Subject: positioning trolley for our X-ray heads

Hello,

We hire out radiography crews and equipment to vessel shops and foundries. Two people still hold the tube head on scaffolding for each shot. We need a hand-pushed positioning trolley with a powered arm that clamps the head, lifts it and aims it by remote control. We want 40 a year for our hire fleet, and our own fitters must service them with catalogue spares.

The usual head weighs 18 kg. It has a 220 mm barrel and removable guards, 262 mm high and about 650 mm apart. The arm must also carry our heaviest head, 45.5 kg. The tube axis must work from 1.7 m to 3.0 m above the floor, and get there in under a minute. At 2 m height it must reach 400 mm ahead of the base. It should turn and roll at least 80 degrees each way, and stay level within 1 degree as it rises.

The trolley must pass a doorway 1.1 m wide and 2.0 m high, weigh under 300 kg ready to work, and stand safely on a 5 degree ramp with the arm anywhere. Floors are concrete, and the halls are dry but dusty.

Supply is one 230 V single-phase socket, 1,100 W at most. If power fails, the head must stay where it is, and the crew must be able to bring it down. We need a two-channel emergency stop, a socket for the generator's radiation interlock and another for Ethernet.

Works cost should stay below €18,000. Our manufacturing partner is a general machine builder with machining, fabrication, sheet metal, painting and assembly. It buys in castings, forgings, mouldings, extrusions, gears, heat treatment, electronics and fluid power.

Please send us a proposal.

Regards,
Equipment manager

---

**What 45.5 kg at three metres asks**

The arm lifts more than the tube head. I allow 36 kg for the bracket, swivel and cradle, so about 82 kg, or 800 N, hangs at the arm's end. The doorway wants all this below 2 m for travel, and the ramp wants it near the wheels. In use it must stand a metre higher and 400 mm ahead of the base.

**A folding arm instead of a mast**

A mast that passes the door and works at 3 m has to telescope. It also needs a forward boom, which stays out in front during travel. A folding arm does both jobs. The lower arm, 1380 mm between pivots, leans rearward at 40 to 68 degrees. The upper arm, 1467 mm, comes forward again. Folded, it brings the head back to about the front edge of the base, with the tube axis at 1.5 m.

The base is 1000 mm wide at the front, where the head hangs, and 700 mm at the rear. Oil tank and pump stand at the rear as ballast. Two fixed castors carry the front, and two swivel castors steer from the push rail. All four have brakes.

**Two cylinders and their levers**

Electric spindle actuators could move the arm, but each would need its own overload protection and hand release. Hydraulics give both in one circuit from catalogue parts, so I use two cylinders of 50 mm bore and 30 mm rod.

The elbow is the harder joint. With both cylinders nearly closed, the load is 800 N × 1.45 m plus the arm's own 280 N × 0.73 m, about 1.4 kN m. The cylinder's lever is then 135 mm, so it pushes with 10.4 kN, or 53 bar. The pump's relief is set at 70 bar.

At the shoulder the load passes from behind the pivot to ahead of it, so that cylinder must pull as well as push. With the head far forward, about 0.7 kN m on a 428 mm lever asks 1.64 kN, or 13 bar on the rod side. Its relief there is 20 bar.

Pilot-operated check valves on each cylinder lock both sides when the pump stops. A 4 cc hand pump moves either arm without power, 2 to 3 mm of rod a stroke.

The 1.2 cc pump at 1400 rpm gives 1.7 l/min, or 14 mm/s at the cap side. Both full strokes, 190 and 260 mm, take about 32 s.

**Level without another drive**

A third cylinder with a tilt sensor would level the head, but adds valves, hoses and a fault that tips the tube. Two parallelograms sharing a bell crank at the elbow do it with steel links on 65 mm throws. I set the upper throw so that its lever is about equal at both ends of travel, 44 mm at the least. The links are 25 × 2.5 mm tubes with right-hand and left-hand ends, adjusted in place. The load presses the lower links, which buckle at π²EI/L² = 12.3 kN each. A jam under a ceiling on one ring puts 1.22 kN m / (2 × 63 mm) = 9.7 kN on each.

The head would strike the arm if it folded too far. The controller stops the upper arm 25 degrees below its nearly level position. At 28 degrees a safety sensor cuts the pump, and at 30 two pads land on horns of the bell crank. The horns sit there because the crank keeps its angle to the floor, and so does the limit.

**Turning and rolling the tube**

The swivel spindle runs in two sealed 6005 bearings, 62 mm between centres. A heavy head mounted 100 mm off centre loads each with 45 N m / 0.062 m = 720 N, little for this size. A head jammed under a ceiling is worse: 3.1 kN of pressure and 0.6 kN of weight put 3.7 kN of thrust on the upper bearing. That is over half its static rating of 6.55 kN, the usual limit for thrust, and if only one ring touches, about 4.3 kN comes across each bearing as well. So a larger upper bearing and its housing have to be worked out before release, and both bearings are inspected after such a jam. The spindle is hollow, so the cradle's cable passes through it. A 24 V gearmotor drives it by a 3:1 belt, rated 28 N m. On a 5 degree ramp that off-centre head asks only 4 N m.

For roll, a bearing on one end of the tube would block its guards and sockets. Instead two aluminium carriers surround the barrel, each on three 608 bearings. One has a groove that locates the cage; the other has a plain track and floats, so the welded rings needn't be exactly spaced. A head balanced within 20 mm asks 45.5 × 9.81 × 0.02 = 9 N m, against 25 rated. Both gearmotors have spring brakes.

**Frames for forty a year**

Castings would need patterns for many different pieces. At 40 a year and this cost target, I build from sawn tube, laser-cut plate and turned bosses, welded and painted. The arms are S355 and the base S235.

The lower arm is a pair of trusses of 30 × 30 × 2 mm tube, with 113 mm between chord centres. Even if one of its four long tubes took the elbow cylinder's whole 10.4 kN, that would be about 50 MPa on its 214 mm², before local bending. That and the welds' fatigue are still to be calculated. Welding distorts, so pivot seats are bored or reamed in line afterwards, and shim packs take up the widths. All three arm pivots share one 25 mm pin size and one bronze bush.

The carriers and ring pulley are machined aluminium. The clamp liners are the one moulded rubber piece, from a simple two-plate mould.

**Lines, boards and the stop circuit**

The hoses are DN6 and need at least 75 mm bend radius, so they hang in bights below the lower arm. Power runs in a conduit along it; the signal harness runs inside, with a loop at the shoulder and another at the elbow. Both end in a junction box in the upper arm.

The stop button, enabling switch, fold sensor and radiation interlock lie in series in two channels at a safety relay, independent of PLC and drive board. The relay drops the pump's two contactors and the drive supply.

**Putting it together and keeping it running**

Tank and control box go on before the arms, as ballast. Then come the lower arm, crank and links, upper arm and head, all pinned, with shims at the arm pivots. The roll belt is endless and goes in before the ties that join the carriers. The arm pivots' bushes have grease ways, and each cylinder comes out by propping the arm, undoing two hoses and pulling two pins.

**Check against the brief**

Height is met: 1.5 m at the lowest and over 3.3 m at the highest. Travel time is met by calculation, at 32 s. Reach is met, with about 470 mm at 2 m height, or 420 mm ahead of the front brake pedals. Swivel and roll are met, at 90 degrees each way. Level is to be tested; play in the link joints adds up to about 0.5 degrees.

The doorway is met: 1.0 m wide and about 1.7 m high when folded. Mass is to be weighed: the estimate is 234 kg with the usual head and no oil. The heaviest head and a full tank bring it to nearly 290 kg, which leaves little in hand. The ramp is to be tested. I estimate that the trolley doesn't tip at 10 degrees. With a heavy head far forward the rear castors carry about a quarter of the weight, and brakes on them alone would ask a friction of 0.35 or, facing downhill, still more. So the front castors have brakes too: with all four wheels held, tan 5° = 0.09 is enough. Concrete suits the nylon wheels. The control box has a gasket and glands against dust, but both belts run open and need covers, which aren't drawn yet.

The 18 kg head fits. For 45.5 kg the arm and drives are sized, but these clamps take only a 220 mm barrel. A heavy head of another diameter needs its own cradle, which the model doesn't have. Its rings, carriers and clamps can be worked out once you tell us that diameter; until then the target is missed.

The 230 V supply is met, and 1,100 W is the rating, to be measured at full load. Holding and hand lowering are provided for, and await a test under load. The two-channel stop and the interlock and Ethernet sockets are met. So is remote control, by a touch pendant on a 4 m lead. Catalogue spares are missed: hydraulics, drives, bearings and switchgear are bought, but pivot pins, bronze bushes, clamp liners, runners, gaskets, the ring pulley and the drive board are made to drawing. Catalogue bushes must replace ours, and their seats, flanges and grease ways have to be worked out at every pivot. Catalogue motor controllers, relays and fuses must replace the drive board, and their room and wiring in the control box have to be worked out. The model has neither, and can't be released without them. Would you accept the pins, liners, runners, gaskets and ring pulley as stocked spares? Cost isn't worked out, and must be priced against the €18,000 first; stock-based weldments, passive levelling and shared pivot and cylinder sizes serve it.

Some weak spots stay open. The rings are smaller than the guards, so one guard comes off to load the head, at 1.5 m, which is work for two. The heaviest head would put 23 kg on each of them, so a lift table must carry it; a hoist's sling would meet the rings. Changing the roll belt means removing head and ties. At its current limit the roll motor pulls that belt with 320 N of the 330 it bears. That limit must come down; the rated 25 N m takes only 190 N. Under a ceiling the head can press with an estimated 3.1 kN, which protects the structure and not a person. So the pendant has a two-channel enabling switch in the stop circuit, which lets the arm move only while the operator holds it. It doesn't protect a second person, so a risk assessment must settle what else is needed. With the heaviest head fully forward, the front castors come close to 125 kg each on the level, and may pass it on the ramp. All 290 kg on these two makes 145 kg each, so they are rated at 200 kg, on 100 × 85 mm plates like the rear ones. Across the ramp the lower one takes more than its half, so their loads must be weighed before the trolley is used there. A head jammed under a ceiling makes it 145 + 3100 / (2 × 9.81) = 303 kg, so I ask for a static rating of 320 kg. If only one ring touches, 85 mm off the middle of the 892 mm track, the nearer castor may take 3100 / 9.81 × 85 / 892 = 30 kg more. That makes 333 kg, 4% over its rating, so front castors with a higher one must be chosen, and they too are inspected after such a jam. The rear ones are rated at 125 kg and may pass that on the ramp with the head raised above them, so they need 200 kg castors too.

design.py (build123d, millimetres) builds the pieces and their assembly, and ends with product, the parts list, where each made piece names the folder of its shop programs. Its other words: bodies: what moves as one, the first standing still; joins: how the copies of a body hold; joints: a tree, each at 0 in the pose drawn; loops: pins that close a linkage; couples: gears, screws, belts and cables; cables: drawn only; order: each copy with the way it comes from, and how far; show: about six seconds of the product at work; carries: the load of its use; yearly: how many are made in a year; spec: the ratings, loads, sizes and flows of such a product; drives: what moves each axis; tools: tool points with their payload. Part 1 of 5:

FILE: design.py
"""Positioning trolley for a portable X-tube head: a hydraulic Z-arm with a levelled head, a swivel and a roll cradle."""

import math
from collections import namedtuple

from build123d import *


Section = namedtuple("Section", "wide deep wall corner")  # wide lies in the plane of the mitres; wall 0 is solid bar
Member = namedtuple("Member", "section length start end place")  # a sawn length with its two mitres
Turned = namedtuple("Turned", "outside inside")  # steps of (diameter, length), from z = 0 upward
Fold = namedtuple("Fold", "thick radius width leg flange angle")  # leg and flange are the straight lengths


def polar(radius, angle, centre=(0, 0)):
    return centre[0] + radius * math.cos(math.radians(angle)), centre[1] + radius * math.sin(math.radians(angle))


def heading(a, b):
    return math.degrees(math.atan2(b[1] - a[1], b[0] - a[0]))


def pair(apart):
    return [(0, way * apart / 2) for way in (-1, 1)]


def grid(size):
    return [(x * size[0] / 2, y * size[1] / 2) for x in (-1, 1) for y in (-1, 1)]


def circle_of(radius, angles):
    return [polar(radius, angle) for angle in angles]


def side(at, angle=0):
    """A frame in the side view: X rearward and turned up by angle, Y up, Z to the right."""
    return Plane((0, *at), x_dir=(0, *polar(1, angle)), z_dir=(1, 0, 0)).location


def spot(frame, *at):
    return tuple((frame * Pos(*at)).position)


def toward(at, way):
    """Z along way, from at."""
    return Plane(at, z_dir=way).location


def member(section, a, b, cut_a=None, cut_b=None):
    """A length of stock whose centre line runs from a to b; the cuts lie at these angles in the frame, or square."""
    way = heading(a, b)
    start, end = (0 if cut is None else 90 - (cut - way) % 180 for cut in (cut_a, cut_b))
    return Member(section, math.dist(a, b), start, end, Pos(*a) * Rot(0, 0, way))


def cross_member(section, length):
    return Member(section, length, 0, 0, Rot(0, -90, 0) * Pos(-length / 2, 0))


# ---- Stock and standard sizes
BEAM, RAIL, FLAT_TUBE = Section(80, 60, 3, 6), Section(40, 40, 3, 6), Section(80, 20, 2, 4)
TUBE, THICK_TUBE, BEARER, LEG_BAR = Section(30, 30, 2, 4), Section(30, 30, 4, 6), Section(80, 40, 4, 8), Section(16, 16, 0, 0)
HALF_TUBE = TUBE.wide / 2
PITCH = {3: 0.5, 4: 0.7, 5: 0.8, 6: 1, 8: 1.25, 12: 1.75}
CLEAR = {3: 3.4, 4: 4.5, 5: 5.5, 6: 6.6, 8: 9}
LEAD_IN, SINK_D = 0.5, 11.2  # the countersink takes ISO 10642 M5
EDGE_BREAK = 0.3  # on the cut edges of plates that a hand meets; the plates are drawn without it
QUARTERS, SIXTHS = range(45, 360, 90), range(0, 360, 60)
END_THREAD = 16  # depth of the M8 threads in the ends of pins and bars
PLAY, PRESS = 0.08, 0.05  # a pin's running play, half of which goes when its bush is pressed in; a pivot bush's interference

# ---- Base
BASE_FRONT, BASE_REAR, BASE_LONG, FRAME_Z = 1000, 700, 1300, 135
TAPER = math.degrees(math.atan((BASE_FRONT - BASE_REAR) / 2 / BASE_LONG))
BEAM_TOP, RAIL_TOP = FRAME_Z + BEAM.deep, FRAME_Z + RAIL.deep
FRONT_BEAM_Y, PIVOT_BEAM_Y, REAR_BEAM_Y = BEAM.wide / 2, 220, BASE_LONG - BEAM.wide / 2
BAY_FRONT, BAY_REAR = PIVOT_BEAM_Y + BEAM.wide / 2, BASE_LONG - BEAM.wide
BOX_BEARER_Y, RAM_BEARER_Y = 840, 966
CAP_T, DECK_T, PAD_T, LUG_T = 5, 3, 10, 10
DECK_TOP, TRAY_TOP = BEAM_TOP + DECK_T, RAIL_TOP + DECK_T
REST_D, REST_T, REST_Y = 240, 8, 125
DECK_VENTS = [(way * 100, REST_Y) for way in (-1, 1)]  # they vent the lap under the rest plate, and hold the deck while its edges are broken
CABLE_RAIL_X, CABLE_RAIL_Z = 250, 162


def base_half(y, inset=0):
    return BASE_FRONT / 2 - y * math.tan(math.radians(TAPER)) - inset / math.cos(math.radians(TAPER))


def across_base(section, y, inset):
    return member(section, (-base_half(y, inset), y), (base_half(y, inset), y), 90 - TAPER, 90 + TAPER)


FRONT_BEAM, PIVOT_BEAM, REAR_BEAM = (across_base(BEAM, y, CAP_T) for y in (FRONT_BEAM_Y, PIVOT_BEAM_Y, REAR_BEAM_Y))
BOX_BEARER, RAM_BEARER = across_base(RAIL, BOX_BEARER_Y, RAIL.wide), across_base(BEARER, RAM_BEARER_Y, RAIL.wide)
LUG_WINDOW = (108, 80)  # the lift cylinder's lugs pass through the tray and stand on their bearer
SIDE_RAIL = member(RAIL, *((base_half(y, RAIL.wide / 2), y) for y in (BAY_FRONT, BAY_REAR)), 0, 0)
CABLE_RAIL = member(Section(15, 15, 1.5, 3), *((base_half(y) - base_half(BAY_FRONT) + CABLE_RAIL_X, y) for y in (BAY_FRONT, BOX_BEARER_Y - RAIL.wide / 2)), 0, 0)
SPINE = member(FLAT_TUBE, (0, BAY_FRONT), (0, BOX_BEARER_Y - RAIL.wide / 2))

# Push rail
PUSH_D, PUSH_WALL, PUSH_Z, PUSH_FRONT_Y, PUSH_REAR_Y = 25, 2, 832, 935, 1255
HOOP_R, CORNER_R = 90, 50
HOOP_FOOT, HOOP_CORNER = ((base_half(y, RAIL.wide / 2), y) for y in (PUSH_FRONT_Y, PUSH_REAR_Y))
PUSH_PATH = [(*HOOP_FOOT, RAIL_TOP), (*HOOP_FOOT, PUSH_Z), (*HOOP_CORNER, PUSH_Z)]
PUSH_PATH += [(-x, y, z) for x, y, z in reversed(PUSH_PATH)]
PUSH_RADII = [HOOP_R, CORNER_R, CORNER_R, HOOP_R]
POST_Y, POST_KNEE, POST_R, POST_LEAN, COPE_DEPTH = 1203, 420, 180, 22, 5
POST_TOP = (PUSH_Z - RAIL_TOP, -POST_LEAN)  # centre of the rail, from the post's foot
POST_PATH = [(0, 0, 0), (POST_KNEE, 0, 0), (*polar(COPE_DEPTH - PUSH_D / 2, heading((POST_KNEE, 0), POST_TOP), POST_TOP), 0)]

# Castors: 100 x 85 top plate, holes 80 x 60
WHEEL_D, WHEEL_W, AXLE_D, FORK_T, FORK_GAP = 100, 32, 10, 3, 38
CASTOR_PLATE, CASTOR_HOLES = (85, 100), (60, 80)
CASTOR_H, CASTOR_TRAIL, CASTOR_TURN = FRAME_Z - PAD_T, 36, -75
FRONT_CASTOR, REAR_CASTOR = (446, 46), (306, 1254)

# ---- Pivots, all of one size
PIN_D, BUSH_D, BUSH_LONG, BUSH_FLANGE_D, BUSH_FLANGE_T = 25, 30, 20, 40, 2.5
FORK_X = 170  # inner face of the feet and of the upper arm's side plates
END_PLAY = 0.5
SHIM_D, SHIM_T, SHIM_PLAY = 35, 2.3, 0.2  # DIN 988 rings; each pack is made up to suit the welded widths
BLOCK_W, BLOCK_H, BLOCK_LONG, BLOCK_CROWN = 40, 60, 33, 23
BLOCK_X = FORK_X - BUSH_FLANGE_T - SHIM_PLAY - SHIM_T - BLOCK_LONG
PIN_HALF, STUB_D, STUB_LONG = FORK_X + BUSH_LONG, 20, 46
FLAT_X, FLAT_W, FLAT_DEPTH = BLOCK_X + BLOCK_LONG / 2, 14, 1
GREASE_GROOVE, GREASE_Z, GREASE_HOLE = 6, 11, 3
PIVOT_BUSH = Turned([(BUSH_FLANGE_D, BUSH_FLANGE_T), (BUSH_D + PRESS, GREASE_Z - GREASE_GROOVE / 2), (BUSH_D - 1.5, GREASE_GROOVE),
                     (BUSH_D + PRESS, BUSH_LONG - GREASE_Z - GREASE_GROOVE / 2)], [(PIN_D, BUSH_FLANGE_T + BUSH_LONG)])
MAIN_PIN = Turned([(PIN_D - PLAY, 2 * PIN_HALF), (STUB_D - 0.02, STUB_LONG)], [])
TIP_PIN = Turned(MAIN_PIN.outside[:1], [])
ENCODER_D, ENCODER_LONG, ENCODER_HUB_D, ENCODER_SCREW_R, ENCODER_ANGLES, ENCODER_THREAD = 66, 28, 30, 28.5, (60, 240), 9
ENCODER_PLUG = (42, 0, ENCODER_LONG / 2)
ENCODER_GAP, LEAF_T, LEAF_NUT, CASE_ANGLES = 10, 0.4, 3.2, [angle + 90 for angle in ENCODER_ANGLES]  # an encoder rides on its pin; a leaf spring keeps its case from turning
HUB_LONG = STUB_LONG - ENCODER_GAP - 1

# ---- Lower arm: X runs from the shoulder to the elbow
SHOULDER, LOWER_ANGLE, LOWER_LONG = (PIVOT_BEAM_Y, 245), 43, 1380
ELBOW = polar(LOWER_LONG, LOWER_ANGLE, SHOULDER)
LOWER = side(SHOULDER, LOWER_ANGLE)
FOOT_LONG, FOOT_CROWN, FOOT_BOLTS, WASHER_T = 70, 33, 52, 1.6
FOOT_DROP = SHOULDER[1] - DECK_TOP - PAD_T
FOOT_X, FOOT_PAD = FORK_X + BUSH_LONG / 2, (24, 72)
FOOT_BAR, FOOT_BAR_AT = cross_member(LEG_BAR, 2 * FORK_X), (-27, -26)  # it makes the feet one stand, which is bored in line
DOWEL_D, DOWEL_LONG = 8, 16
TRUSS_X = BLOCK_X + HALF_TUBE
CHORD_Y, KEEL_Y = -20, -133
CHORD_UNDER, KEEL_OVER = CHORD_Y - HALF_TUBE, KEEL_Y + HALF_TUBE
KEEL_FROM, KEEL_TO, HEEL_TOP, NECK_TOP = (212, KEEL_Y), (1288, KEEL_Y), (70, CHORD_UNDER), (1338, CHORD_UNDER)
HEEL_ANGLE, NECK_ANGLE = heading(HEEL_TOP, KEEL_FROM), heading(KEEL_TO, NECK_TOP)
LOWER_CHORD = member(TUBE, (BLOCK_W / 2, CHORD_Y), (LOWER_LONG - BLOCK_W / 2, CHORD_Y))
LOWER_KEEL = member(TUBE, KEEL_FROM, KEEL_TO, 90 + HEEL_ANGLE / 2, 90 + NECK_ANGLE / 2)
HEEL_BRACE = member(TUBE, HEEL_TOP, KEEL_FROM, 0, 90 + HEEL_ANGLE / 2)
NECK_BRACE = member(TUBE, KEEL_TO, NECK_TOP, 90 + NECK_ANGLE / 2, 0)
UPRIGHT = member(TUBE, (0, KEEL_OVER), (0, CHORD_UNDER))
BAYS = [300 + 290 * k for k in range(4)]
RUNG, RAM_RUNG = cross_member(TUBE, 2 * BLOCK_X), cross_member(THICK_TUBE, 2 * BLOCK_X)
APRON_FROM, APRON_TO, APRON_W, TOP_RUNG_X = 195, 356, 2 * TRUSS_X, 345
LOWER_RUNGS = [Pos(*polar(115, HEEL_ANGLE, HEEL_TOP)) * Rot(0, 0, HEEL_ANGLE), Pos(TOP_RUNG_X, CHORD_Y), *(Pos(x, KEEL_Y) for x in (BAYS[2], 1262))]
WEB_LONG, WEB_W, WEB_X, WEB_WINDOW = BAYS[2] - BAYS[1] - TUBE.wide, 140, 25, [(32, 8), (100, -20), (100, 10)]  # between two rungs, under the elbow's cylinder
CONDUIT_D, CONDUIT_WALL, CONDUIT_FROM, CONDUIT_TO = 20, 1.5, 115, 1290
CLIP_T, CLIP_OUT, CLIP_R, CLIPS = 8, 17, 17, (410, 675, 940)
CONDUIT_X = TRUSS_X + HALF_TUBE + CLIP_OUT

# ---- Upper arm: X points rearward from the elbow
UPPER_ANGLE, TIP_AT = -1, (-1457, 174)
UPPER = side(ELBOW, UPPER_ANGLE)
TIP = spot(UPPER, *TIP_AT)[1:]
SIDE_T, UPPER_BOTTOM, UPPER_TOP, SIDE_TOP, ELBOW_R, TIP_R = 5, 5, 155, 143, 34, 30  # the chords' round edges stand above the side plates
NOSE_HEEL, NOSE_ROOT, NOSE_PEAK, TAIL_TOP = (-1215, UPPER_BOTTOM), (-1195, SIDE_TOP), (-1436, 250), (-178, SIDE_TOP)
NOSE_ANGLE = 151
TOP_Y, BOTTOM_Y, CHORD_X = UPPER_TOP - HALF_TUBE, UPPER_BOTTOM + HALF_TUBE, FORK_X - HALF_TUBE
NOSE_KNEE = (-1211, BOTTOM_Y)
UPPER_CHORD = member(TUBE, (-1222, TOP_Y), (-190, TOP_Y))
UPPER_KEEL = member(TUBE, NOSE_KNEE, (-205, BOTTOM_Y), NOSE_ANGLE / 2)
REAMER_WAY_D = 28  # the keels end short of the cylinder's pin, and its lugs are reamed through this hole in the left side
NOSE_CHORD = member(TUBE, NOSE_KNEE, polar(215, NOSE_ANGLE, NOSE_KNEE), NOSE_ANGLE / 2)
UPPER_RUNG, NOSE_RUNG, RAM_BEAM = cross_member(TUBE, 2 * (FORK_X - TUBE.deep)), cross_member(TUBE, 2 * FORK_X), cross_member(Section(60, 80, 3, 6), 2 * FORK_X)
SHELF_RUNGS = (-1180, -990)
UPPER_RUNGS = [(-1200, TOP_Y), (-910, TOP_Y), (-490, TOP_Y), *((x, BOTTOM_Y) for x in SHELF_RUNGS)]
NOSE_RUNG_AT, RAM_BEAM_AT = (-1340, 160), (-220, TOP_Y - HALF_TUBE - RAM_BEAM.section.wide / 2)
WINDOW_R, SILL, LINTEL = 6, 48, 114
NOSE_WINDOW = [(-1352, 128), (-1274, 84), (-1274, 128)]
RIGHT_WINDOWS = [NOSE_WINDOW, [(-1246, 68), (-1204, SILL), (-1204, LINTEL), (-1246, LINTEL)], [(-1110, 104), (-1058, SILL), (-992, 104)],
                 [(-868, SILL), (-703, SILL), (-703, LINTEL), (-868, LINTEL)], [(-648, SILL), (-620, SILL), (-648, 92)]]
LEFT_WINDOWS = [NOSE_WINDOW, *([(a, SILL), (b, SILL), (b, LINTEL), (a, LINTEL)] for a, b in ((-1162, -940), (-890, -775), (-725, -530), (-455, -272)))]
SPIGOT_D, BOSS_D, BOSS_GREASE_Z = 38, 45, 12
PIVOT_BOSS = Turned([(SPIGOT_D - 0.2, SIDE_T), (BOSS_D, BUSH_LONG - SIDE_T)], [(BUSH_D, BUSH_LONG)])
ENCODER_BOSS = Turned([(SPIGOT_D - 0.2, SIDE_T), (ENCODER_D, BUSH_LONG - SIDE_T)], [(BUSH_D, BUSH_LONG)])
SHELF_W, JUNCTION, JUNCTION_X, JUNCTION_SCREWS = 130, (90, 90, 70), -1040, 108
JUNCTION_WALL, GLAND_THREAD, TERMINALS = 3, 8, (24, 76, 56)
JUNCTION_PORTS = {  # a gland for each cable: front (-1) or rear (1), along the wall, height, thread
    "power": (1, -28, 22, 16), "harness": (1, 0, 42, 25), "elbow encoder": (1, 28, 22, 12),
    "swivel motor": (-1, -26, 20, 16), "cradle": (-1, 0, 20, 16), "swivel encoder": (-1, 26, 20, 12),
    "fold sensor": (-1, -26, 50, 12), "front switch": (-1, 0, 50, 12), "rear switch": (-1, 26, 50, 12)}

# ---- Cylinders: 50 bore, 30 rod; each eye holds a spherical bearing GE 25 UK between spacer sleeves
Ram = namedtuple("Ram", "foot head closed stroke barrel")
BORE, BARREL_D, ROD_D, EYE_D, EYE_W, PISTON_FROM, PISTON_LONG = 50, 60, 30, 56, 62, 45, 30
LIFT_PIN_AT, ELBOW_FOOT_AT, ELBOW_PIN_AT = (400, -165), (500, -105), (-180, 26)
LIFT_RAM = Ram((978, 215), spot(LOWER, *LIFT_PIN_AT)[1:], 380, 190, 335)
ELBOW_RAM = Ram(spot(LOWER, *ELBOW_FOOT_AT)[1:], spot(UPPER, *ELBOW_PIN_AT)[1:], 750, 260, 620)
LUG_X, LUG_R, NECK_LONG, NECK_THREAD = EYE_W / 2 + 1, 27, 75, 36
PORT_D, PORT_PITCH, PORT_THREAD, PORT_SEAT_D, PORTS_APART, HOSE_END_LONG = 16.66, 1.337, 12, 28, 36, 55  # G3/8, ISO 1179
CHECK_BLOCK, PORT_BACK, PORT_OUT, RELIEF_CAP = (50, 80, 50), 50, 46, (16, 18)  # the check and relief valves stand on the rod-end port
# Sealed reliefs, in bar: the pump's, and each cylinder's on its cap and rod side. The heaviest head needs 22 and 13 at the lift and 54 at the elbow.
# Against a ceiling the head then presses with 3.1 kN at most, and no link bears over four fifths of its buckling load
PUMP_BAR, LIFT_BAR, ELBOW_BAR = 70, (30, 20), (75, 20)
PIPE_D, PIPE_R, PIPE_WAY, CAP_PORT_X = 10, 38, -30, 38  # a steel pipe leads from them to the cap end
RAM_PIN_HALF, RAM_HEAD_D, RAM_HEAD_T, RAM_PLAY = LUG_X + LUG_T, 32, 4, 0.04
RAM_PIN = Turned([(RAM_HEAD_D, RAM_HEAD_T), (PIN_D - RAM_PLAY, 2 * RAM_PIN_HALF + END_PLAY)], [])
BRIDGE_FROM, BRIDGE_TO = (458, -58), (597, -6)
BRACKET_RIB, RIBS_X = cross_member(LEG_BAR, BLOCK_X - RAM_PIN_HALF), (420, 537)

# ---- Levelling: two parallelograms that share a bell crank
CRANK_R, LINK_X, LINK_PIN_D, LINK_BUSH_D, LINK_EYE_R = 65, 110, 12, 16, 16
LOWER_THROW, UPPER_THROW = polar(CRANK_R, -35), polar(CRANK_R, -120)
CLEVIS_W, CLEVIS_SLOT, CLEVIS_FORK, CLEVIS_LONG = 24, 12, 48, 72  # DIN 71752 G 12 x 48
LINK_D, LINK_WALL, LINK_END = 25, 2.5, 92  # each link is a turnbuckle, with a right-hand and a left-hand stud
LOWER_LINK_LONG, UPPER_LINK_LONG = LOWER_LONG, math.hypot(*TIP_AT)
LINK_STUD = Turned([(LINK_D - 2 * LINK_WALL - 0.2, 20), (LINK_D, 4), (9.4, 4), (12, 30)], [])
LINK_BUSH = Turned([(LINK_BUSH_D + 0.04, 11.4)], [(LINK_PIN_D, 11.4)])
E_GROOVE, E_T, LINK_HEAD_T = 10, 1.2, 3  # DIN 6799 10
CLIP_END = [(E_GROOVE, E_T + 0.05), (LINK_PIN_D - PLAY, 3)]
LINK_PIN = Turned([(18, LINK_HEAD_T), (LINK_PIN_D - PLAY, CLEVIS_W + END_PLAY), *CLIP_END], [])
CRANK_PIN = Turned([*reversed(CLIP_END), (LINK_PIN_D - PLAY, 2 * LINK_X + CLEVIS_W + END_PLAY), *CLIP_END], [])
CRANK_BOSS_D, CRANK_BOSS_LONG, CRANK_TUBE_D, CRANK_TUBE_WALL = 40, 54, 38, 3
CRANK_HUB_R, HEAD_HUB_R = 27, 24  # the upper clevises clear the first by 2 at the ends of both strokes, and the second by 3 at the fold stop
CRANK_X = BLOCK_X - SHIM_T - SHIM_PLAY - BUSH_FLANGE_T
CRANK_TUBE_HALF = CRANK_X - CRANK_BOSS_LONG
CRANK_BOSS = Turned([(CRANK_BOSS_D, CRANK_BOSS_LONG)], [(BUSH_D, CRANK_BOSS_LONG)])
SPACER_D, SPACER_WALL, SPACER_LONG = 25, 6, 2 * LINK_X - CLEVIS_W - 1

# ---- Head bracket: X rearward from the tip pivot, Y up
HEAD = side(TIP)
HEAD_POST_X, HEAD_KNEE_Y, BROW_ANGLE, CAGE_FRONT, CAGE_REAR, CAGE_BOTTOM, CAGE_TOP = -5, 172, 20, 128, 329, 188, 328
HEAD_FOOT_Y = BLOCK_H - BLOCK_CROWN
BROW_RUN = CAGE_FRONT - HALF_TUBE - HEAD_POST_X
BROW_END = (HEAD_POST_X + BROW_RUN, HEAD_KNEE_Y + BROW_RUN * math.tan(math.radians(BROW_ANGLE)))
HEAD_POST = member(TUBE, (HEAD_POST_X, HEAD_FOOT_Y), (HEAD_POST_X, HEAD_KNEE_Y), None, 135 + BROW_ANGLE / 2)
HEAD_BROW = member(TUBE, (HEAD_POST_X, HEAD_KNEE_Y), BROW_END, 135 + BROW_ANGLE / 2, 90)
HEAD_STAY = member(TUBE, (HEAD_POST_X + HALF_TUBE, 92), (CAGE_REAR - HALF_TUBE, 206), 90, 90)
CAGE_POST = member(TUBE, (0, CAGE_BOTTOM), (0, CAGE_TOP))
CAGE_RAIL = member(TUBE, (CAGE_FRONT + HALF_TUBE, CAGE_TOP - HALF_TUBE), (CAGE_REAR - HALF_TUBE, CAGE_TOP - HALF_TUBE))
HEAD_RUNGS = [(HEAD_POST_X, HEAD_FOOT_Y + HALF_TUBE), (CAGE_FRONT, 222), (CAGE_REAR, 205), (CAGE_FRONT, CAGE_TOP - HALF_TUBE), (CAGE_REAR, CAGE_TOP - HALF_TUBE)]
SKIN_T, PANEL_OUT = 2, HALF_TUBE - TUBE.corner
PANEL_BEND_Y = HEAD_KNEE_Y + (PANEL_OUT - 2 * SKIN_T) * math.tan(math.radians(45 - BROW_ANGLE / 2))
PANEL = Fold(SKIN_T, SKIN_T, 2 * BLOCK_X, PANEL_BEND_Y - HEAD_FOOT_Y - TUBE.wide, 133.5, 90 - BROW_ANGLE)

FOLD_SENSOR_AT, SENSOR_D, SENSOR_LONG, SENSOR_GAP, SENSOR_LUG_X = (52, 30), 12, 45, 2, 84  # from the tip pivot
FOLD_STOP, STOP_PAD, STOP_PAD_T, HORN_X, HORN_LONG, HORN_HUB_R, HORN_TIP_R = 30, (66, 22), 8, 85, 200, 30, 10
STOP_PAD_Y = RAM_BEAM_AT[1] - RAM_BEAM.section.wide / 2 - STOP_PAD_T
HORN_ANGLE = 180 + UPPER_ANGLE + FOLD_STOP - math.degrees(math.asin((STOP_PAD_Y - HORN_TIP_R) / HORN_LONG))

# ---- Swivel: heights from the top of the head's deck
SWIVEL_BACK, SWIVEL_DECK_T, SWIVEL_POSE = 245, 6, 14
SWIVEL = Pos(0, TIP[0] + SWIVEL_BACK, TIP[1] + CAGE_TOP + SWIVEL_DECK_T)
BEARING_D, BEARING_W, SPINDLE_D, SPINDLE_BORE = 47, 12, 25, 12  # 6005
HOUSING_BOTTOM, HOUSING_FLANGE_D, HOUSING_FLANGE_T, HOUSING_SCREW_R = -68, 110, 6, 47
TOP_BEARING_Z, NUT_T, SEAT_D = HOUSING_FLANGE_T - BEARING_W, 7, BEARING_D - 0.02  # N7
BEARING_GAP = TOP_BEARING_Z - HOUSING_BOTTOM - BEARING_W
HOUSING = Turned([(ENCODER_D, -HOUSING_BOTTOM), (HOUSING_FLANGE_D, HOUSING_FLANGE_T)], [(SEAT_D, BEARING_W), (42, BEARING_GAP), (SEAT_D, BEARING_W)])
BEARING_SPACER = Turned([(31, BEARING_GAP)], [(SPINDLE_D + 0.1, BEARING_GAP)])  # the nut clamps both inner rings through it
SPINDLE_BOTTOM, FLANGE_Z, FLANGE_T, FLANGE_D, PILOT_D, FLANGE_SCREW_R = HOUSING_BOTTOM - STUB_LONG, 8, 10, 80, 30, 31
PULLEY_Z, CRADLE_Z = 10, 28
SPINDLE = Turned([(STUB_D - 0.02, HUB_LONG + 2), (SPINDLE_D, 8), (22.5, 3), (SPINDLE_D, BEARING_W + 1), (SPINDLE_D - 0.5, BEARING_GAP - 6), (SPINDLE_D, BEARING_W + 3),
                  (31, FLANGE_Z - HOUSING_FLANGE_T), (FLANGE_D, FLANGE_T), (PILOT_D - 0.05, 15)], [(SPINDLE_BORE, FLANGE_Z + FLANGE_T + 15 - SPINDLE_BOTTOM)])
BELT_PITCH, PITCH_LINE, BELT_BACK, GROOVE_D, GROOVE_SINK, TOOTH_R = 5, 0.57, 1.7, 3.3, 0.45, 0.5  # HTD 5M
SWIVEL_TEETH, SWIVEL_BELT_W, SWIVEL_CENTRES, SWIVEL_MOTOR_WAY = (30, 90), 15, 215, 60
SWIVEL_MOTOR_AT = polar(SWIVEL_CENTRES, SWIVEL_MOTOR_WAY)
GEARHEAD, GEARHEAD_LONG, MOTOR_D, MOTOR_LONG, BRAKE_LONG, SHAFT_D, SHAFT_LONG, GEARHEAD_SCREW_R = 60, 50, 56, 65, 24, 12, 38, 35
MOTOR_PLUG = (MOTOR_D / 2 + 10, 0, -10)
MOTOR_BOX, MOTOR_BOX_Z, MOTOR_GLAND_Y = (44, 48, 46), -40, 35  # the roll motor's terminal box: width, top, length
MOTOR_PORTS = [(1, 0, 16), (-1, 11, 12), (-1, -11, 12)]  # its glands for the cradle's cable and both switches: front (1) or rear (-1), along the box, thread
PINION_Z, PINION_FLANGE, PINION_HUB, MOTOR_PLATE_T = 9, 1.5, 8, 6
MOTOR_PLATE_SCREWS = [(75, 55), (120, 5), (120, 55)]
KEY, KEY_LONG, KEY_FROM, KEY_SEAT, KEY_WAY = 4, 25, 11, 2.5, 1.8  # DIN 6885 A 4 x 4
KEY_TOP = SHAFT_D / 2 - KEY_SEAT + KEY
SWITCH_AT, STOP_AT = 95, 105  # degrees from the middle: a switch trips at 91, a stop is met at 98
DOG_R, DOG_D, DOG_LONG, STOP_LONG = 95, 12, 21, 14
DOG_WAY, SWITCH_Z = SWIVEL_MOTOR_WAY + 180, -24.5
SWIVEL_SWITCHES = [polar(DOG_R, DOG_WAY + way * SWITCH_AT) for way in (-1, 1)]

# ---- Cradle and roll: in the ring frame X is rearward, Y up, Z along the tube
CRADLE = SWIVEL * Pos(0, 0, CRADLE_Z) * Rot(0, 0, SWIVEL_POSE)
CRADLE_PLATE, CRADLE_T, TUBE_HEIGHT = (196, 170), 6, 305
RING = CRADLE * side((0, TUBE_HEIGHT))
RING_D, RING_BORE, RING_T, RING_Z = 350, 264, 8, 85
LEG_SEAT_R, LEG_SEAT_WAY = RING_D / 2 - 1, -50
LEG = member(LEG_BAR, (72, CRADLE_T - TUBE_HEIGHT), polar(LEG_SEAT_R, LEG_SEAT_WAY), 0, LEG_SEAT_WAY + 90)
TIE_R, TIE_ANGLES = 166, (105, 225, 315)
TIE_BAR = Turned([(16, 2 * RING_Z - RING_T)], [])
ROLLER_D, ROLLER_W, ROLLER_BORE, ROLLER_ANGLES, ROLLER_Z = 22, 7, 8, (90, 238, 302), 6  # 608
TRACK_D, CARRIER_D, CARRIER_NECK_D, CARRIER_BORE, CARRIER_LONG, CARRIER_BACK = 274, 279, 260, 226, 33, 22  # the flanges pass the rollers' screw heads by 1.5
ROLLER_R, KEEPER_PLAY = (TRACK_D + ROLLER_D) / 2, 0.5  # the carrier rests on the lower two rollers; the top one only keeps it in
ROLLERS_AT = [polar(ROLLER_R + KEEPER_PLAY, ROLLER_ANGLES[0]), *circle_of(ROLLER_R, ROLLER_ANGLES[1:])]
CARRIER = Turned([(CARRIER_D, ROLLER_Z - 0.2), (TRACK_D, ROLLER_W + 0.4), (CARRIER_D, 2.8), (CARRIER_NECK_D, CARRIER_LONG - 16)], [(CARRIER_BORE, CARRIER_LONG)])
CARRIER_FLOAT = 2  # the driven carrier's groove alone locates the cage; the other's track has no flanges, and may lie so far to either side
PLAIN_TRACK = ROLLER_Z + ROLLER_W + CARRIER_FLOAT
PLAIN_CARRIER = Turned([(TRACK_D, PLAIN_TRACK), (CARRIER_NECK_D, CARRIER_LONG - PLAIN_TRACK)], CARRIER.inside)
ROLLER_GAP = CARRIER_BACK - RING_T / 2 - ROLLER_Z - ROLLER_W
ROLLER_SPACER = Turned([(12, ROLLER_GAP)], [(8.2, ROLLER_GAP)])
CARRIER_SCREW_R, CARRIER_THREAD, CLAMP_ANGLES, PULLEY_ANGLES = 121.5, 12, (300, 0, 60), (120, 180, 240)
ROLL_SWITCH_WAY, ROLL_SWITCH_R = 174, (150, 166)
FLAG_D, FLAG_LONG, FLAG_ANGLES = 10, 10, (ROLL_SWITCH_WAY - SWITCH_AT, ROLL_SWITCH_WAY + SWITCH_AT)
ROLL_DOG_WAY, ROLL_DOG_T, ROLL_STOP_R, ROLL_STOP_AT, ROLL_STOP_LONG = 30, 5, 152, 103, 24  # the dog meets a stop at 98
ROLL_DOG_SCREWS = circle_of(CARRIER_SCREW_R, (ROLL_DOG_WAY - 6, ROLL_DOG_WAY + 6))
BORE_LEAD, INDEX_D, INDEX_DEEP, INDEX_WAY = 2.5, 4, 2, 90  # the tube head goes in with its top screw at the index spot
ROLL_TEETH, ROLL_BELT_W, RING_PULLEY_T, ROLL_MOTOR_AT = (28, 168), 9, 12, (30, -254)
RING_PULLEY_Z = CARRIER_LONG - CARRIER_BACK - RING_Z
ROLL_FACE_Z = RING_PULLEY_Z + RING_PULLEY_T / 2 + PINION_Z + PINION_FLANGE + ROLL_BELT_W / 2 + 1
CLAMP_W, CLAMP_R, STRAP_R, CLAMP_GAP, EAR_X, EAR_SCREW_Y, EAR_THREAD = 20, 141, 124, 2, 18, 133, 13
CLAMP_Z = (RING_PULLEY_Z + RING_PULLEY_T, RING_PULLEY_Z + 2 * RING_Z)
LINER_T, LINER_ARC, LINER_BEVEL, LINER_EDGE = 3, 120, 5, 0.8
THUMB_SHOULDER = 40
CARRIER_TIE_LONG, CARRIER_TIE_THREAD = RING_Z - CARRIER_BACK - CLAMP_Z[0] - CLAMP_W, 14  # three ties behind the tube make both carriers one cage
CARRIER_TIE = Turned([(12, CARRIER_TIE_LONG)], [])
RUNNER = Turned([(22, CARRIER_TIE_LONG - END_PLAY)], [(12.2, CARRIER_TIE_LONG - END_PLAY)])  # on each tie: the tube slides from liner to liner over these

# ---- Tube head, 200 kV
XRAY_D, XRAY_HALF, HOOD_END, CAP_START, WINDOW_Z, WINDOW_D = 220.2, 294, -125, 240, -202, 136
CAP_LONG, CAP_SCREWS, SOCKET_D, SOCKET_AT = XRAY_HALF - CAP_START, [polar(94, 90 * k) for k in range(4)], 30, (30, -14)
HOOD_SEAT_D, HOOD_SEAT, HOOD_SCREW_WAYS = 212, 16, (0, 90, 270)
CAP_THREADS = [((*at, CAP_START - HOOD_END), (*at, CAP_START - HOOD_END - 14)) for at in CAP_SCREWS]
HOOD_THREADS = [tuple((*polar(HOOD_SEAT_D / 2 - deep, way), -HOOD_SEAT / 2) for deep in (0, 10)) for way in HOOD_SCREW_WAYS]
GUARD_Z, GUARD_T, GUARD_HIGH, GRIP_X, GRIP_D, GRIP_LONG, GUARD_POSTS = 324, 6, 131, 136, 27, 160, (124, 144)

# ---- Tank and power pack
TANK = Pos(0, 1112, TRAY_TOP)
TANK_W, TANK_DEEP, TANK_H, TANK_T, TANK_RIM_T, TANK_RIM_W, TANK_GASKET_T, TANK_LID_T = 640, 176, 269, 2, 8, 20, 2, 5
TANK_WALL = Fold(TANK_T, TANK_T, TANK_H, TANK_W - 3 * TANK_T, TANK_DEEP - 2 * TANK_T, 90)
TANK_FLOOR, TANK_BOLTS = (TANK_W + 8, TANK_DEEP + 38), (560, 196)
TANK_RIM_Z = DECK_T + TANK_H
LID_Z = TANK_RIM_Z + TANK_RIM_T + TANK_GASKET_T - 0.3  # the gasket is squeezed 15%
LID_SCREWS = [(x, way * (TANK_DEEP - TANK_RIM_W) / 2) for x in (-305, -240, -85, 85, 190, 305) for way in (-1, 1)]
PACK = TANK * Pos(0, 0, LID_Z + TANK_LID_T)
MANIFOLD, MANIFOLD_H, PUMP_HOLE, PACK_SCREWS, FILLER_X, FILLER_D = 130, 50, 116, (112, 112), 238, 24
VALVE_X, VALVE_H, VALVE_HOLES, HOSE_Y, HOSE_Z = (-120, -120 - 2 * PORTS_APART), 48, (31, 40.5), -54, 30  # ISO 4401 size 03
HOSE_X = [x + way * PORTS_APART / 2 for x in VALVE_X for way in (1, -1)]
PUMP_H, PUMP_SCREWS, PUMP_SPIGOT, PUMP_SHAFT, TANG, COUPLING_D = 80, [(-27, 0), (27, 0)], (32, 4), (10, 12), (5, 7), 30  # a spigot or shaft: diameter, length
MOTOR_SCREWS, MOTOR_SPIGOT, MOTOR_SHAFT, MOTOR_KEY, MOTOR_KEY_TOP = [polar(50, 90 * k) for k in range(4)], (80, 3), (19, 40), 6, 12  # IEC 80 B14
VALVE_SCREWS = [(x + i * VALVE_HOLES[0] / 2, j * VALVE_HOLES[1] / 2) for x in VALVE_X for i in (-1, 1) for j in (-1, 1)]
OIL_WAY_D, VALVE_PORT, GALLERY_Y, GALLERY_Z, OUTLET_X, RETURN_X = 4, (10.4, 8.75), 26, 18, -14, -42
SUCTION_Y, SUCTION_D, STRAINER_Z = 24, 14, (-225, -255)
RETURN_D, RETURN_THREAD, FILTER_Z = 10, 8, (-140, -210)  # the return ends under the oil
DRAIN_X, DRAIN_D, DRAIN_LONG, DRAIN_WINDOW = -200, 16, 14, 40  # under the tank
MOTOR_GLAND = (124, 0, 30)
# A hand pump beside the valves moves the arms without power
HAND_PUMP_X, CAVITY_D, CAVITY_THREAD, CAVITY_FLOOR, SEAT_BORE, SEAT_FLOOR, HAND_SUCTION_HOLE = -250, 22, 16, 14, 14, 8, 20
LEVER_Z, LEVER_LONG, LEVER_W, LEVER_T, LEVER_PIN_D, LEVER_ANGLE, LEVER_SWING = 62, 200, 12, 8, 6, 95, 45

# ---- Control box
BOX = Pos(265, 875, TRAY_TOP)
BOX_W, BOX_DEEP, BOX_T, PLINTH_H, BOX_RIM_T, BOX_GASKET_T, HOOD_H, RIM_OUT, RIM_IN = 170, 160, 1.5, 55, 5, 12, 244, 3, 12
HOOD_Z = PLINTH_H + BOX_RIM_T + BOX_GASKET_T - 4  # the hood's edge squeezes the foam by a third
HOOD_WALL, PLINTH_WALL = (Fold(BOX_T, BOX_T, high, BOX_W - 3 * BOX_T, BOX_DEEP - 2 * BOX_T, 90) for high in (HOOD_H, PLINTH_H - BOX_T))  # two of each, welded tight all round
BOX_BEND_X, PLINTH_MIDDLE = BOX_W / 2 - 2 * BOX_T, PLINTH_H - PLINTH_WALL.width / 2
CHASSIS_X, CHASSIS = -13.5, Fold(2, 2, 130, 296, 28, 90)
CHASSIS_BEND_Z = BOX_T + CHASSIS.thick + CHASSIS.radius
CHASSIS_SCREWS, PLINTH_SCREWS = [(8, 0), (8, 40)], [(-60, 25), (60, 25)]
TRAY_SCREWS = [spot(TANK, *at)[:2] for at in grid(TANK_BOLTS)] + [spot(BOX, *at)[:2] for at in CHASSIS_SCREWS + PLINTH_SCREWS]
DIN_LONG, DIN_W, DIN_H = 128, 35, 7.5  # EN 60715 top-hat rail
DIN_HEIGHTS, DIN_SCREWS = (130, 250), 100
DIN_RAILS = [(1, DIN_HEIGHTS[0]), (1, DIN_HEIGHTS[1]), (-1, DIN_HEIGHTS[1])]  # side of the chassis, height
BOARD, BOARD_T, BOARD_HOLES, BOARD_Z, STANDOFF = (124, 104), 2, (114, 94), 135, 10
BOARD_PLUGS = {"supply": (41.5, 44), "stop": (23.5, 44), "PLC": (-27, 43), "motors": (1, -42), "valves": (-33, -42), "harness": (34, -42), "encoder": (-55, -24), "screen": (-55, -4)}
HOOD_SPACER_Z, HOOD_SPACERS, SPACER_STUD, SPACER_THREAD = 196, {1: 95, -1: 70}, 8, 12  # side of the chassis: length
GLAND_Z, STANDOFF_D, WELD_NUT_HOLE = 29, 4.2, 8
WIRE_WAY_D, WIRE_WAYS = 20, {"low": (0, 50), "front": (-28, 194), "rear": (28, 194)}
EARTH_AT, PUMP_EARTH_AT, FRAME_EARTH_AT, HOOD_EARTH_AT, STUD_FOOT, STUD_LONG = (45, 45), (20, 24), (55, -20), (-48, 110), 0.8, 10
STUD_FLANGE_D, STUD_FLANGE_T = 10, 1.5  # the hood's lock washer bites this; both weld studs, and the seat of the frame's, are left bare of paint
LEFT_PORTS = {"signal": (-54, 25), "power": (-16, 16), "encoder": (13, 16), "network": (44, 22)}  # along the wall, hole
REAR_PORTS = {"pendant": (-62, 16), "valves": (-32, 20), "interlock": (6, 16), "pump": (35, 16), "mains": (64, 16)}
VALVE_LEAD_D, VALVE_LEADS = 4, circle_of(3.5, range(0, 360, 90))  # the M20 gland's seal has a hole for each
GLAND_SIZES = {12: (6.5, 22), 16: (10, 25), 20: (VALVE_LEAD_D, 25), 25: (16, 25)}  # thread: thickest cable, height
CHASSIS_HOLES = {d: [(CHASSIS_BEND_Z - z, y) for y, z in places] for d, places in {
    CLEAR[4]: [EARTH_AT, PUMP_EARTH_AT, *((y, z) for z in DIN_HEIGHTS for _, y in pair(DIN_SCREWS))], CLEAR[5]: [(0, HOOD_SPACER_Z)],
    STANDOFF_D: [(y, BOARD_Z + z) for y, z in grid(BOARD_HOLES)], WIRE_WAY_D: WIRE_WAYS.values()}.items()}

# ---- Pendant: it parks on two ledges behind the tank, and its 4 m lead hangs on a third
PENDANT, PENDANT_AT, MAGNET_D, MAGNET_T, MAGNETS_X = (220, 45, 150), (-110, 85), 40, 8, (-60, 60)
LEDGE, COIL_LEDGE_AT, COIL, COIL_TURNS, LEAD_D = Fold(2, 2, 50, 54, 18, 90), (130, 235), (85, 100), 5, 9

# ---- Cables and hoses
HARNESS_D, HOSE_D, HOSE_PITCH, HOSE_HIGH, HOSES_X = 16, 14, 21, 17, -72
HARNESS_CLAMP, CLIP_HIGH = (22, 40, 28), 15.5  # two shells on a weld plate
SPINE_CLIPS, ARM_CLIPS_X = ((14, 680), (-14, 500)), (72, 92, 108, 30)  # the harness has a service loop at each pivot, and passes to the right of the pump motor
SHOULDER_LOOP = [(-15, 400, 186), (-4, 339, 196), (20, 307, 227), (48, 310, 268), (67, 345, 299)]  # it crosses from left to right as it rises, and so bends on four diameters at the least
POWER_D, POWER_HIGH, POWER_CLIPS_X = 10, 9, (-240, -480, -720)
HOSE_TIE_AT, HOSE_TIE_TILT, HOSE_TIE_W, HOSE_TIE_T = (480, -40), 8, 4.8, 1.3  # the cable tie round the elbow's hoses
# The tube head's own cable, up to 20 across, is strapped into open hooks on the cradle, the head and the left of both arms
HOOK, UPPER_HOOKS_X, UPPER_HOOK_Y, LOWER_HOOK_Y, HEAD_HOOK_Y, CRADLE_HOOK_AT = Fold(3, 3, 20, 22, 20, 90), (-1190, -750, -250), 126, -95, 260, (160, -12)


# ---- Shapes that several pieces share
def outline(*corners):
    """A face round corners (x, y) and circles (x, y, radius), taken anticlockwise."""
    spots = [(c[:2], c[2] if len(c) > 2 else 0) for c in corners]
    pairs = list(zip(spots, spots[1:] + spots[:1]))
    normals = [heading(a, b) - math.degrees(math.acos((ra - rb) / math.dist(a, b))) for (a, ra), (b, rb) in pairs]
    edges = []
    for k, ((a, ra), (b, rb)) in enumerate(pairs):
        before, after = normals[k - 1], normals[k]
        if ra:
            edges.append(Edge.make_three_point_arc(*(polar(ra, way, a) for way in (before, before + (after - before) % 360 / 2, after))))
        edges.append(Edge.make_line(polar(ra, after, a), polar(rb, after, b)))
    return Face(Wire(edges))


def rod(d, a, b):
    return Solid.make_cylinder(d / 2, math.dist(a, b), Plane(a, z_dir=Vector(b) - Vector(a)))


def block(a, b):
    return Solid.make_box(*(abs(q - p) for p, q in zip(a, b)), Plane(tuple(map(min, a, b))))


def blind_thread(d, depth, at, way):
    """The room of a tapped hole: the thread, and the core drill three pitches further."""
    return [rod(size, at, tuple(Vector(at) + Vector(way) * deep)) for size, deep in ((d, depth), (d - PITCH[d], depth + 3 * PITCH[d]))]


def contour(steps, inward):
    """The (diameter, z) corners along a row of steps, with a lead-in on each edge; the edges of a groove stay sharp."""
    points, z, sizes = [], 0, [d for d, _ in steps]
    proud = lambda k, j: not 0 <= j < len(sizes) or (sizes[k] - sizes[j]) * inward > 0
    groove = lambda j: 0 < j < len(sizes) - 1 and proud(j - 1, j) and proud(j + 1, j)
    for k, (d, length) in enumerate(steps):
        low, high = (proud(k, j) and not groove(j) for j in (k - 1, k + 1))
        points += [(d - 2 * inward * LEAD_IN, z), (d, z + LEAD_IN)] if low else [(d, z)]
        z += length
        points += [(d, z - LEAD_IN), (d - 2 * inward * LEAD_IN, z)] if high else [(d, z)]
    return points


def length_of(shape):
    return sum(length for _, length in shape.outside)


def pinion_screw(belt):
    return 2 * PINION_FLANGE + belt + 2 + PINION_HUB / 2


def turned(shape):
    outside = contour(shape.outside, 1)
    inside = contour(shape.inside, -1) if shape.inside else [(0, 0), (0, outside[-1][1])]
    with BuildPart() as part:
        with BuildSketch(Plane.XZ):
            Polygon(*((d / 2, z) for d, z in outside + inside[::-1]), align=None)
        revolve(axis=Axis.Z)
    return part.part

def sawn(cut):
    wide, deep, wall, corner = cut.section
    with BuildPart() as part:
        with BuildSketch(Plane.YZ.offset(-wide)):
            if wall:
                RectangleRounded(wide, deep, corner)
                RectangleRounded(wide - 2 * wall, deep - 2 * wall, corner - wall, mode=Mode.SUBTRACT)
            else:
                Rectangle(wide, deep)
        extrude(amount=cut.length + 2 * wide)
        split(bisect_by=Plane((0, 0, 0), z_dir=(*polar(1, -cut.start), 0)), keep=Keep.TOP)
        split(bisect_by=Plane((cut.length, 0, 0), z_dir=(*polar(1, -cut.end), 0)), keep=Keep.BOTTOM)
    return part.part


def pipe(d, wall, length):
    with BuildPart() as part:
        with BuildSketch():
            Circle(d / 2)
            if wall:
                Circle(d / 2 - wall, mode=Mode.SUBTRACT)
        extrude(amount=length)
    return part.part


def plate(thick, shape, holes=(), windows=()):
    """A flat plate on z = 0; holes are (diameter, places), windows are faces."""
    with BuildPart() as part:
        with BuildSketch():
            add(shape)
            for window in windows:
                add(window, mode=Mode.SUBTRACT)
            for d, places in holes:
                with Locations(*places):
                    Circle(d / 2, mode=Mode.SUBTRACT)
        extrude(amount=thick, dir=(0, 0, 1))
    return part.part


def rounded(width, height, radius, centre=(0, 0)):
    x, y = width / 2 - radius, height / 2 - radius
    return outline(*((centre[0] + i * x, centre[1] + j * y, radius) for i, j in ((-1, -1), (1, -1), (1, 1), (-1, 1))))


def disc(d):
    return Face(Wire.make_circle(d / 2))


def slot(a, b, width):
    return outline((*a, width / 2), (*b, width / 2))


def folded(fold):
    """A sheet with one bend: the leg lies on z = 0 along -X, and the flange rises beyond x = 0."""
    centre, end = (0, fold.radius + fold.thick), fold.angle - 90
    outer, inner = ([polar(r, way, centre) for way in (-90, (end - 90) / 2, end)] for r in (centre[1], fold.radius))
    with BuildPart() as part:
        with BuildSketch(Plane.XZ):
            with BuildLine():
                Polyline(inner[0], (-fold.leg, fold.thick), (-fold.leg, 0), outer[0])
                ThreePointArc(*outer)
                Polyline(outer[2], polar(fold.flange, fold.angle, outer[2]), polar(fold.flange, fold.angle, inner[2]), inner[2])
                ThreePointArc(*inner)
            make_face()
        extrude(amount=fold.width / 2, both=True)
    return part.part


def bent_tube(points, radii):
    points, edges = [Vector(p) for p in points], []
    last = points[0]
    for a, corner, b, radius in zip(points, points[1:], points[2:], radii):
        come, go = (corner - a).normalized(), (b - corner).normalized()
        reach = radius * math.tan(math.radians(come.get_angle(go) / 2))
        edges += [Edge.make_line(last, corner - come * reach), Edge.make_tangent_arc(corner - come * reach, come, corner + go * reach)]
        last = corner + go * reach
    with BuildPart() as part:
        with BuildSketch(Plane(points[0], z_dir=points[1] - points[0])):
            Circle(PUSH_D / 2)
            Circle(PUSH_D / 2 - PUSH_WALL, mode=Mode.SUBTRACT)
        sweep(path=Wire([*edges, Edge.make_line(last, points[-1])]))
    return part.part


def tip_radius(teeth):
    return teeth * BELT_PITCH / 2 / math.pi - PITCH_LINE


def tooth_form(teeth):
    """One pitch of an HTD 5M pulley, as three points of each arc: tip radius, round groove, tip radius, land."""
    tips, groove_r = tip_radius(teeth), GROOVE_D / 2
    sunk, crown, apart = tips - GROOVE_SINK, tips - TOOTH_R, groove_r + TOOTH_R
    half = math.degrees(math.acos((sunk**2 + crown**2 - apart**2) / (2 * sunk * crown)))
    centre = polar(crown, half)
    flank = heading(centre, (sunk, 0)) % 360 - 360
    after = [polar(TOOTH_R, way, centre) for way in (flank, (flank + half) / 2, half)]
    before = [(x, -y) for x, y in reversed(after)]
    return [before, [before[-1], (sunk - groove_r, 0), after[0]], after, circle_of(tips, (half, 180 / teeth, 360 / teeth - half))]


def toothed(teeth):
    """The face of an HTD 5M pulley."""
    pitch = [Edge.make_three_point_arc(*arc) for arc in tooth_form(teeth)]
    return Face(Wire([edge.rotate(Axis.Z, 360 * k / teeth) for k in range(teeth) for edge in pitch]))


# ---- Base
def make_front_beam():
    return sawn(FRONT_BEAM)


def make_pivot_beam():
    return sawn(PIVOT_BEAM)


def make_rear_beam():
    return sawn(REAR_BEAM)


def make_side_rail():
    return sawn(SIDE_RAIL)


def make_box_bearer():
    return sawn(BOX_BEARER)


def make_ram_bearer():
    return sawn(RAM_BEARER)


def make_spine():
    return sawn(SPINE)


def make_cable_rail():
    return sawn(CABLE_RAIL)


def make_front_cap():
    return plate(CAP_T, rounded(BAY_FRONT, BEAM.deep, BEAM.corner))


def make_rear_cap():
    return plate(CAP_T, rounded(BEAM.wide - 1, BEAM.deep, BEAM.corner))


def make_base_deck():
    front, rear = BEAM.corner, BAY_FRONT - 2
    return plate(DECK_T, outline(*((way * base_half(y, CAP_T), y) for way, y in ((-1, front), (1, front), (1, rear), (-1, rear)))), [(CLEAR[5], DECK_VENTS)])


def make_rest_plate():
    """The tube head stands on this while it is made ready."""
    return plate(REST_T, disc(REST_D))


def make_tray():
    front, inset = BOX_BEARER_Y - RAIL.wide / 2 + RAIL.corner, RAIL.wide - RAIL.corner
    shape = outline(*((way * base_half(y, inset), y) for way, y in ((-1, front), (1, front), (1, BAY_REAR), (-1, BAY_REAR))))
    return plate(DECK_T, shape, [(WELD_NUT_HOLE, TRAY_SCREWS), (DRAIN_WINDOW, [spot(TANK, DRAIN_X, 0)[:2]])], [rounded(*LUG_WINDOW, 6, (0, RAM_BEARER_Y))])


def make_castor_pad():
    return plate(PAD_T, rounded(*CASTOR_PLATE, 5), [(8, grid(CASTOR_HOLES))])


def make_foot_pad():
    return plate(PAD_T, rounded(*FOOT_PAD, 3), [(8, pair(FOOT_BOLTS)), (DOWEL_D, [(0, 0)])])


def make_anchor_lug():
    """Holds the lower levelling link; its origin is the shoulder."""
    face, low = BAY_FRONT - SHOULDER[0], FRAME_Z + BEAM.corner - SHOULDER[1]
    shape = outline((face, low), (face + 20, low), (*LOWER_THROW, LINK_EYE_R), (face, BEAM_TOP - SHOULDER[1]))
    return plate(LUG_T, shape, [(LINK_BUSH_D, [LOWER_THROW])])


def make_base_lug():
    """It spans the flat of the bearer, from web to web."""
    middle, drop, half = RAM_BEARER_Y - LIFT_RAM.foot[0], RAIL_TOP - LIFT_RAM.foot[1], BEARER.wide / 2 - BEARER.corner
    return plate(LUG_T, outline((middle - half, drop), (middle + half, drop), (0, 0, LUG_R - 3)), [(PIN_D, [(0, 0)])])


def make_push_rail():
    return bent_tube(PUSH_PATH, PUSH_RADII)


def make_rail_post():
    with BuildPart() as part:
        add(bent_tube(POST_PATH, [POST_R]))
        with Locations(POST_TOP):
            Cylinder(PUSH_D / 2, 2 * PUSH_D, rotation=(90, 0, 0), mode=Mode.SUBTRACT)  # coped to the rail
    return part.part


# ---- Pivots
def make_foot():
    with BuildPart() as part:
        with Locations((0, -FOOT_DROP)):
            Box(FOOT_LONG, FOOT_DROP + FOOT_CROWN, BUSH_LONG, align=(Align.CENTER, Align.MIN, Align.MIN))
        Hole(BUSH_D / 2)
        chamfer(part.edges().filter_by(GeomType.CIRCLE), LEAD_IN)
        for way in (-1, 1):
            add(rod(CLEAR[8], (way * FOOT_BOLTS / 2, -FOOT_DROP, BUSH_LONG / 2), (way * FOOT_BOLTS / 2, FOOT_CROWN, BUSH_LONG / 2)), mode=Mode.SUBTRACT)
        add(rod(6, (0, 0, BUSH_LONG / 2), (0, FOOT_CROWN, BUSH_LONG / 2)), mode=Mode.SUBTRACT)  # grease way
        add(rod(DOWEL_D, (0, -FOOT_DROP, BUSH_LONG / 2), (0, DOWEL_LONG / 2 + 1 - FOOT_DROP, BUSH_LONG / 2)), mode=Mode.SUBTRACT)
        add(rod(DOWEL_D - 0.3, (0, -FOOT_DROP, BUSH_LONG / 2), (0, DOWEL_LONG / 2 + 2 - FOOT_DROP, BUSH_LONG / 2)), mode=Mode.SUBTRACT)
        for at in circle_of(ENCODER_SCREW_R, ENCODER_ANGLES):
            add(blind_thread(4, ENCODER_THREAD, (*at, BUSH_LONG), (0, 0, -1)), mode=Mode.SUBTRACT)
    return part.part


def make_foot_bar():
    return sawn(FOOT_BAR)


def make_pivot_bush():
    with BuildPart() as part:
        add(turned(PIVOT_BUSH))
        add(rod(GREASE_HOLE, (0, 0, BUSH_FLANGE_T + GREASE_Z), (BUSH_D, 0, BUSH_FLANGE_T + GREASE_Z)), mode=Mode.SUBTRACT)  # grease way
    return part.part


def make_pivot_block():
    with BuildPart() as part:
        with Locations((0, BLOCK_CROWN)):
            Box(BLOCK_W, BLOCK_H, BLOCK_LONG, align=(Align.CENTER, Align.MAX, Align.CENTER))
        Hole(PIN_D / 2)
        chamfer(part.edges().filter_by(GeomType.CIRCLE), LEAD_IN)
        add(rod(8, (0, 0, 0), (0, BLOCK_CROWN, 0)), mode=Mode.SUBTRACT)  # M8 set screw
    return part.part


def pivot_pin(shape):
    with BuildPart() as part:
        add(turned(shape))
        with Locations(*((0, PIN_D / 2, PIN_HALF + way * FLAT_X) for way in (-1, 1))):
            Box(PIN_D, 2 * FLAT_DEPTH, FLAT_W, mode=Mode.SUBTRACT)  # flats for the set screws
    return part.part


def make_main_pin():
    return pivot_pin(MAIN_PIN)


def make_tip_pin():
    return pivot_pin(TIP_PIN)


def greased_boss(shape):
    with BuildPart() as part:
        add(turned(shape))
        add(rod(6, (0, 0, BOSS_GREASE_Z), (ENCODER_D, 0, BOSS_GREASE_Z)), mode=Mode.SUBTRACT)  # M6 grease nipple
    return part.part


def make_pivot_boss():
    return greased_boss(PIVOT_BOSS)


def make_encoder_boss():
    with BuildPart() as part:
        add(greased_boss(ENCODER_BOSS))
        for at in circle_of(ENCODER_SCREW_R, ENCODER_ANGLES):
            add(blind_thread(4, ENCODER_THREAD, (*at, BUSH_LONG), (0, 0, -1)), mode=Mode.SUBTRACT)
    return part.part


def make_ram_pin():
    with BuildPart() as part:
        add(turned(RAM_PIN))
        add(blind_thread(8, END_THREAD, (0, 0, length_of(RAM_PIN)), (0, 0, -1)), mode=Mode.SUBTRACT)
    return part.part


def make_pin_washer():
    return plate(DECK_T, disc(RAM_HEAD_D), [(CLEAR[8], [(0, 0)])])


# ---- Lower arm
def make_lower_chord():
    return sawn(LOWER_CHORD)


def make_lower_keel():
    return sawn(LOWER_KEEL)


def make_heel_brace():
    return sawn(HEEL_BRACE)


def make_neck_brace():
    return sawn(NECK_BRACE)


def make_upright():
    return sawn(UPRIGHT)


def make_rung():
    return sawn(RUNG)


def make_ram_rung():
    return sawn(RAM_RUNG)


def make_bracket_rib():
    return sawn(BRACKET_RIB)


def make_apron():
    return plate(DECK_T, rounded(APRON_TO - APRON_FROM, APRON_W, 3))


def make_gusset():
    low, rear = KEEL_Y - 8, BAYS[0] + 8
    return plate(DECK_T, outline((52, -28), (KEEL_FROM[0], low), (rear, low), (rear, -28)), windows=[slot((160, -72), (190, -74), 16)])


def make_web():
    return plate(DECK_T, rounded(WEB_LONG, WEB_W, 3), windows=[outline(*((*at, WINDOW_R) for at in WEB_WINDOW))])


def make_ram_bracket():
    """Carries both cylinders; it is notched over two rungs."""
    front, rear, under = BAYS[0] + HALF_TUBE, BAYS[1] - HALF_TUBE, KEEL_Y - HALF_TUBE
    shape = outline((front, under), (*LIFT_PIN_AT, LUG_R), (rear, under), (rear, KEEL_OVER), (BAYS[1] + 30, KEEL_OVER), (BAYS[1] + 50, -60),
                    BRIDGE_TO, BRIDGE_FROM, (BAYS[0] - 8, -98), (BAYS[0] - 8, KEEL_OVER), (front, KEEL_OVER))
    return plate(LUG_T, shape, [(PIN_D, [LIFT_PIN_AT, ELBOW_FOOT_AT])])


def make_ram_bridge():
    return plate(DECK_T, rounded(math.dist(BRIDGE_FROM, BRIDGE_TO), 2 * LUG_X + LUG_T, 3))


def make_conduit():
    return pipe(CONDUIT_D, CONDUIT_WALL, CONDUIT_TO - CONDUIT_FROM)


def make_conduit_clip():
    half = HALF_TUBE - TUBE.corner
    with BuildPart() as part:
        add(plate(CLIP_T, outline((-CLIP_OUT, -half), (0, 0, CLIP_R), (-CLIP_OUT, half)), [(CONDUIT_D + 0.4, [(0, 0)])]))
        add(rod(4, (0, 0, CLIP_T / 2), (CLIP_R, 0, CLIP_T / 2)), mode=Mode.SUBTRACT)  # M4 set screw
    return part.part


def make_cable_hook():
    return folded(HOOK)


# ---- Upper arm
def upper_side(windows, *holes):
    shape = outline(NOSE_HEEL, (-75, UPPER_BOTTOM), (0, 0, ELBOW_R), TAIL_TOP, NOSE_ROOT, NOSE_PEAK, (*TIP_AT, TIP_R))
    return plate(SIDE_T, shape, [(SPIGOT_D, [(0, 0), TIP_AT]), *holes], [outline(*((*at, WINDOW_R) for at in corners)) for corners in windows])


def make_right_side():
    return upper_side(RIGHT_WINDOWS)


def make_left_side():
    return upper_side(LEFT_WINDOWS, (REAMER_WAY_D, [ELBOW_PIN_AT]))


def make_upper_chord():
    return sawn(UPPER_CHORD)


def make_upper_keel():
    return sawn(UPPER_KEEL)


def make_nose_chord():
    return sawn(NOSE_CHORD)


def make_end_cap():
    return plate(TUBE.wall, rounded(TUBE.wide - 1, TUBE.deep - 1, TUBE.corner))


def make_upper_rung():
    return sawn(UPPER_RUNG)
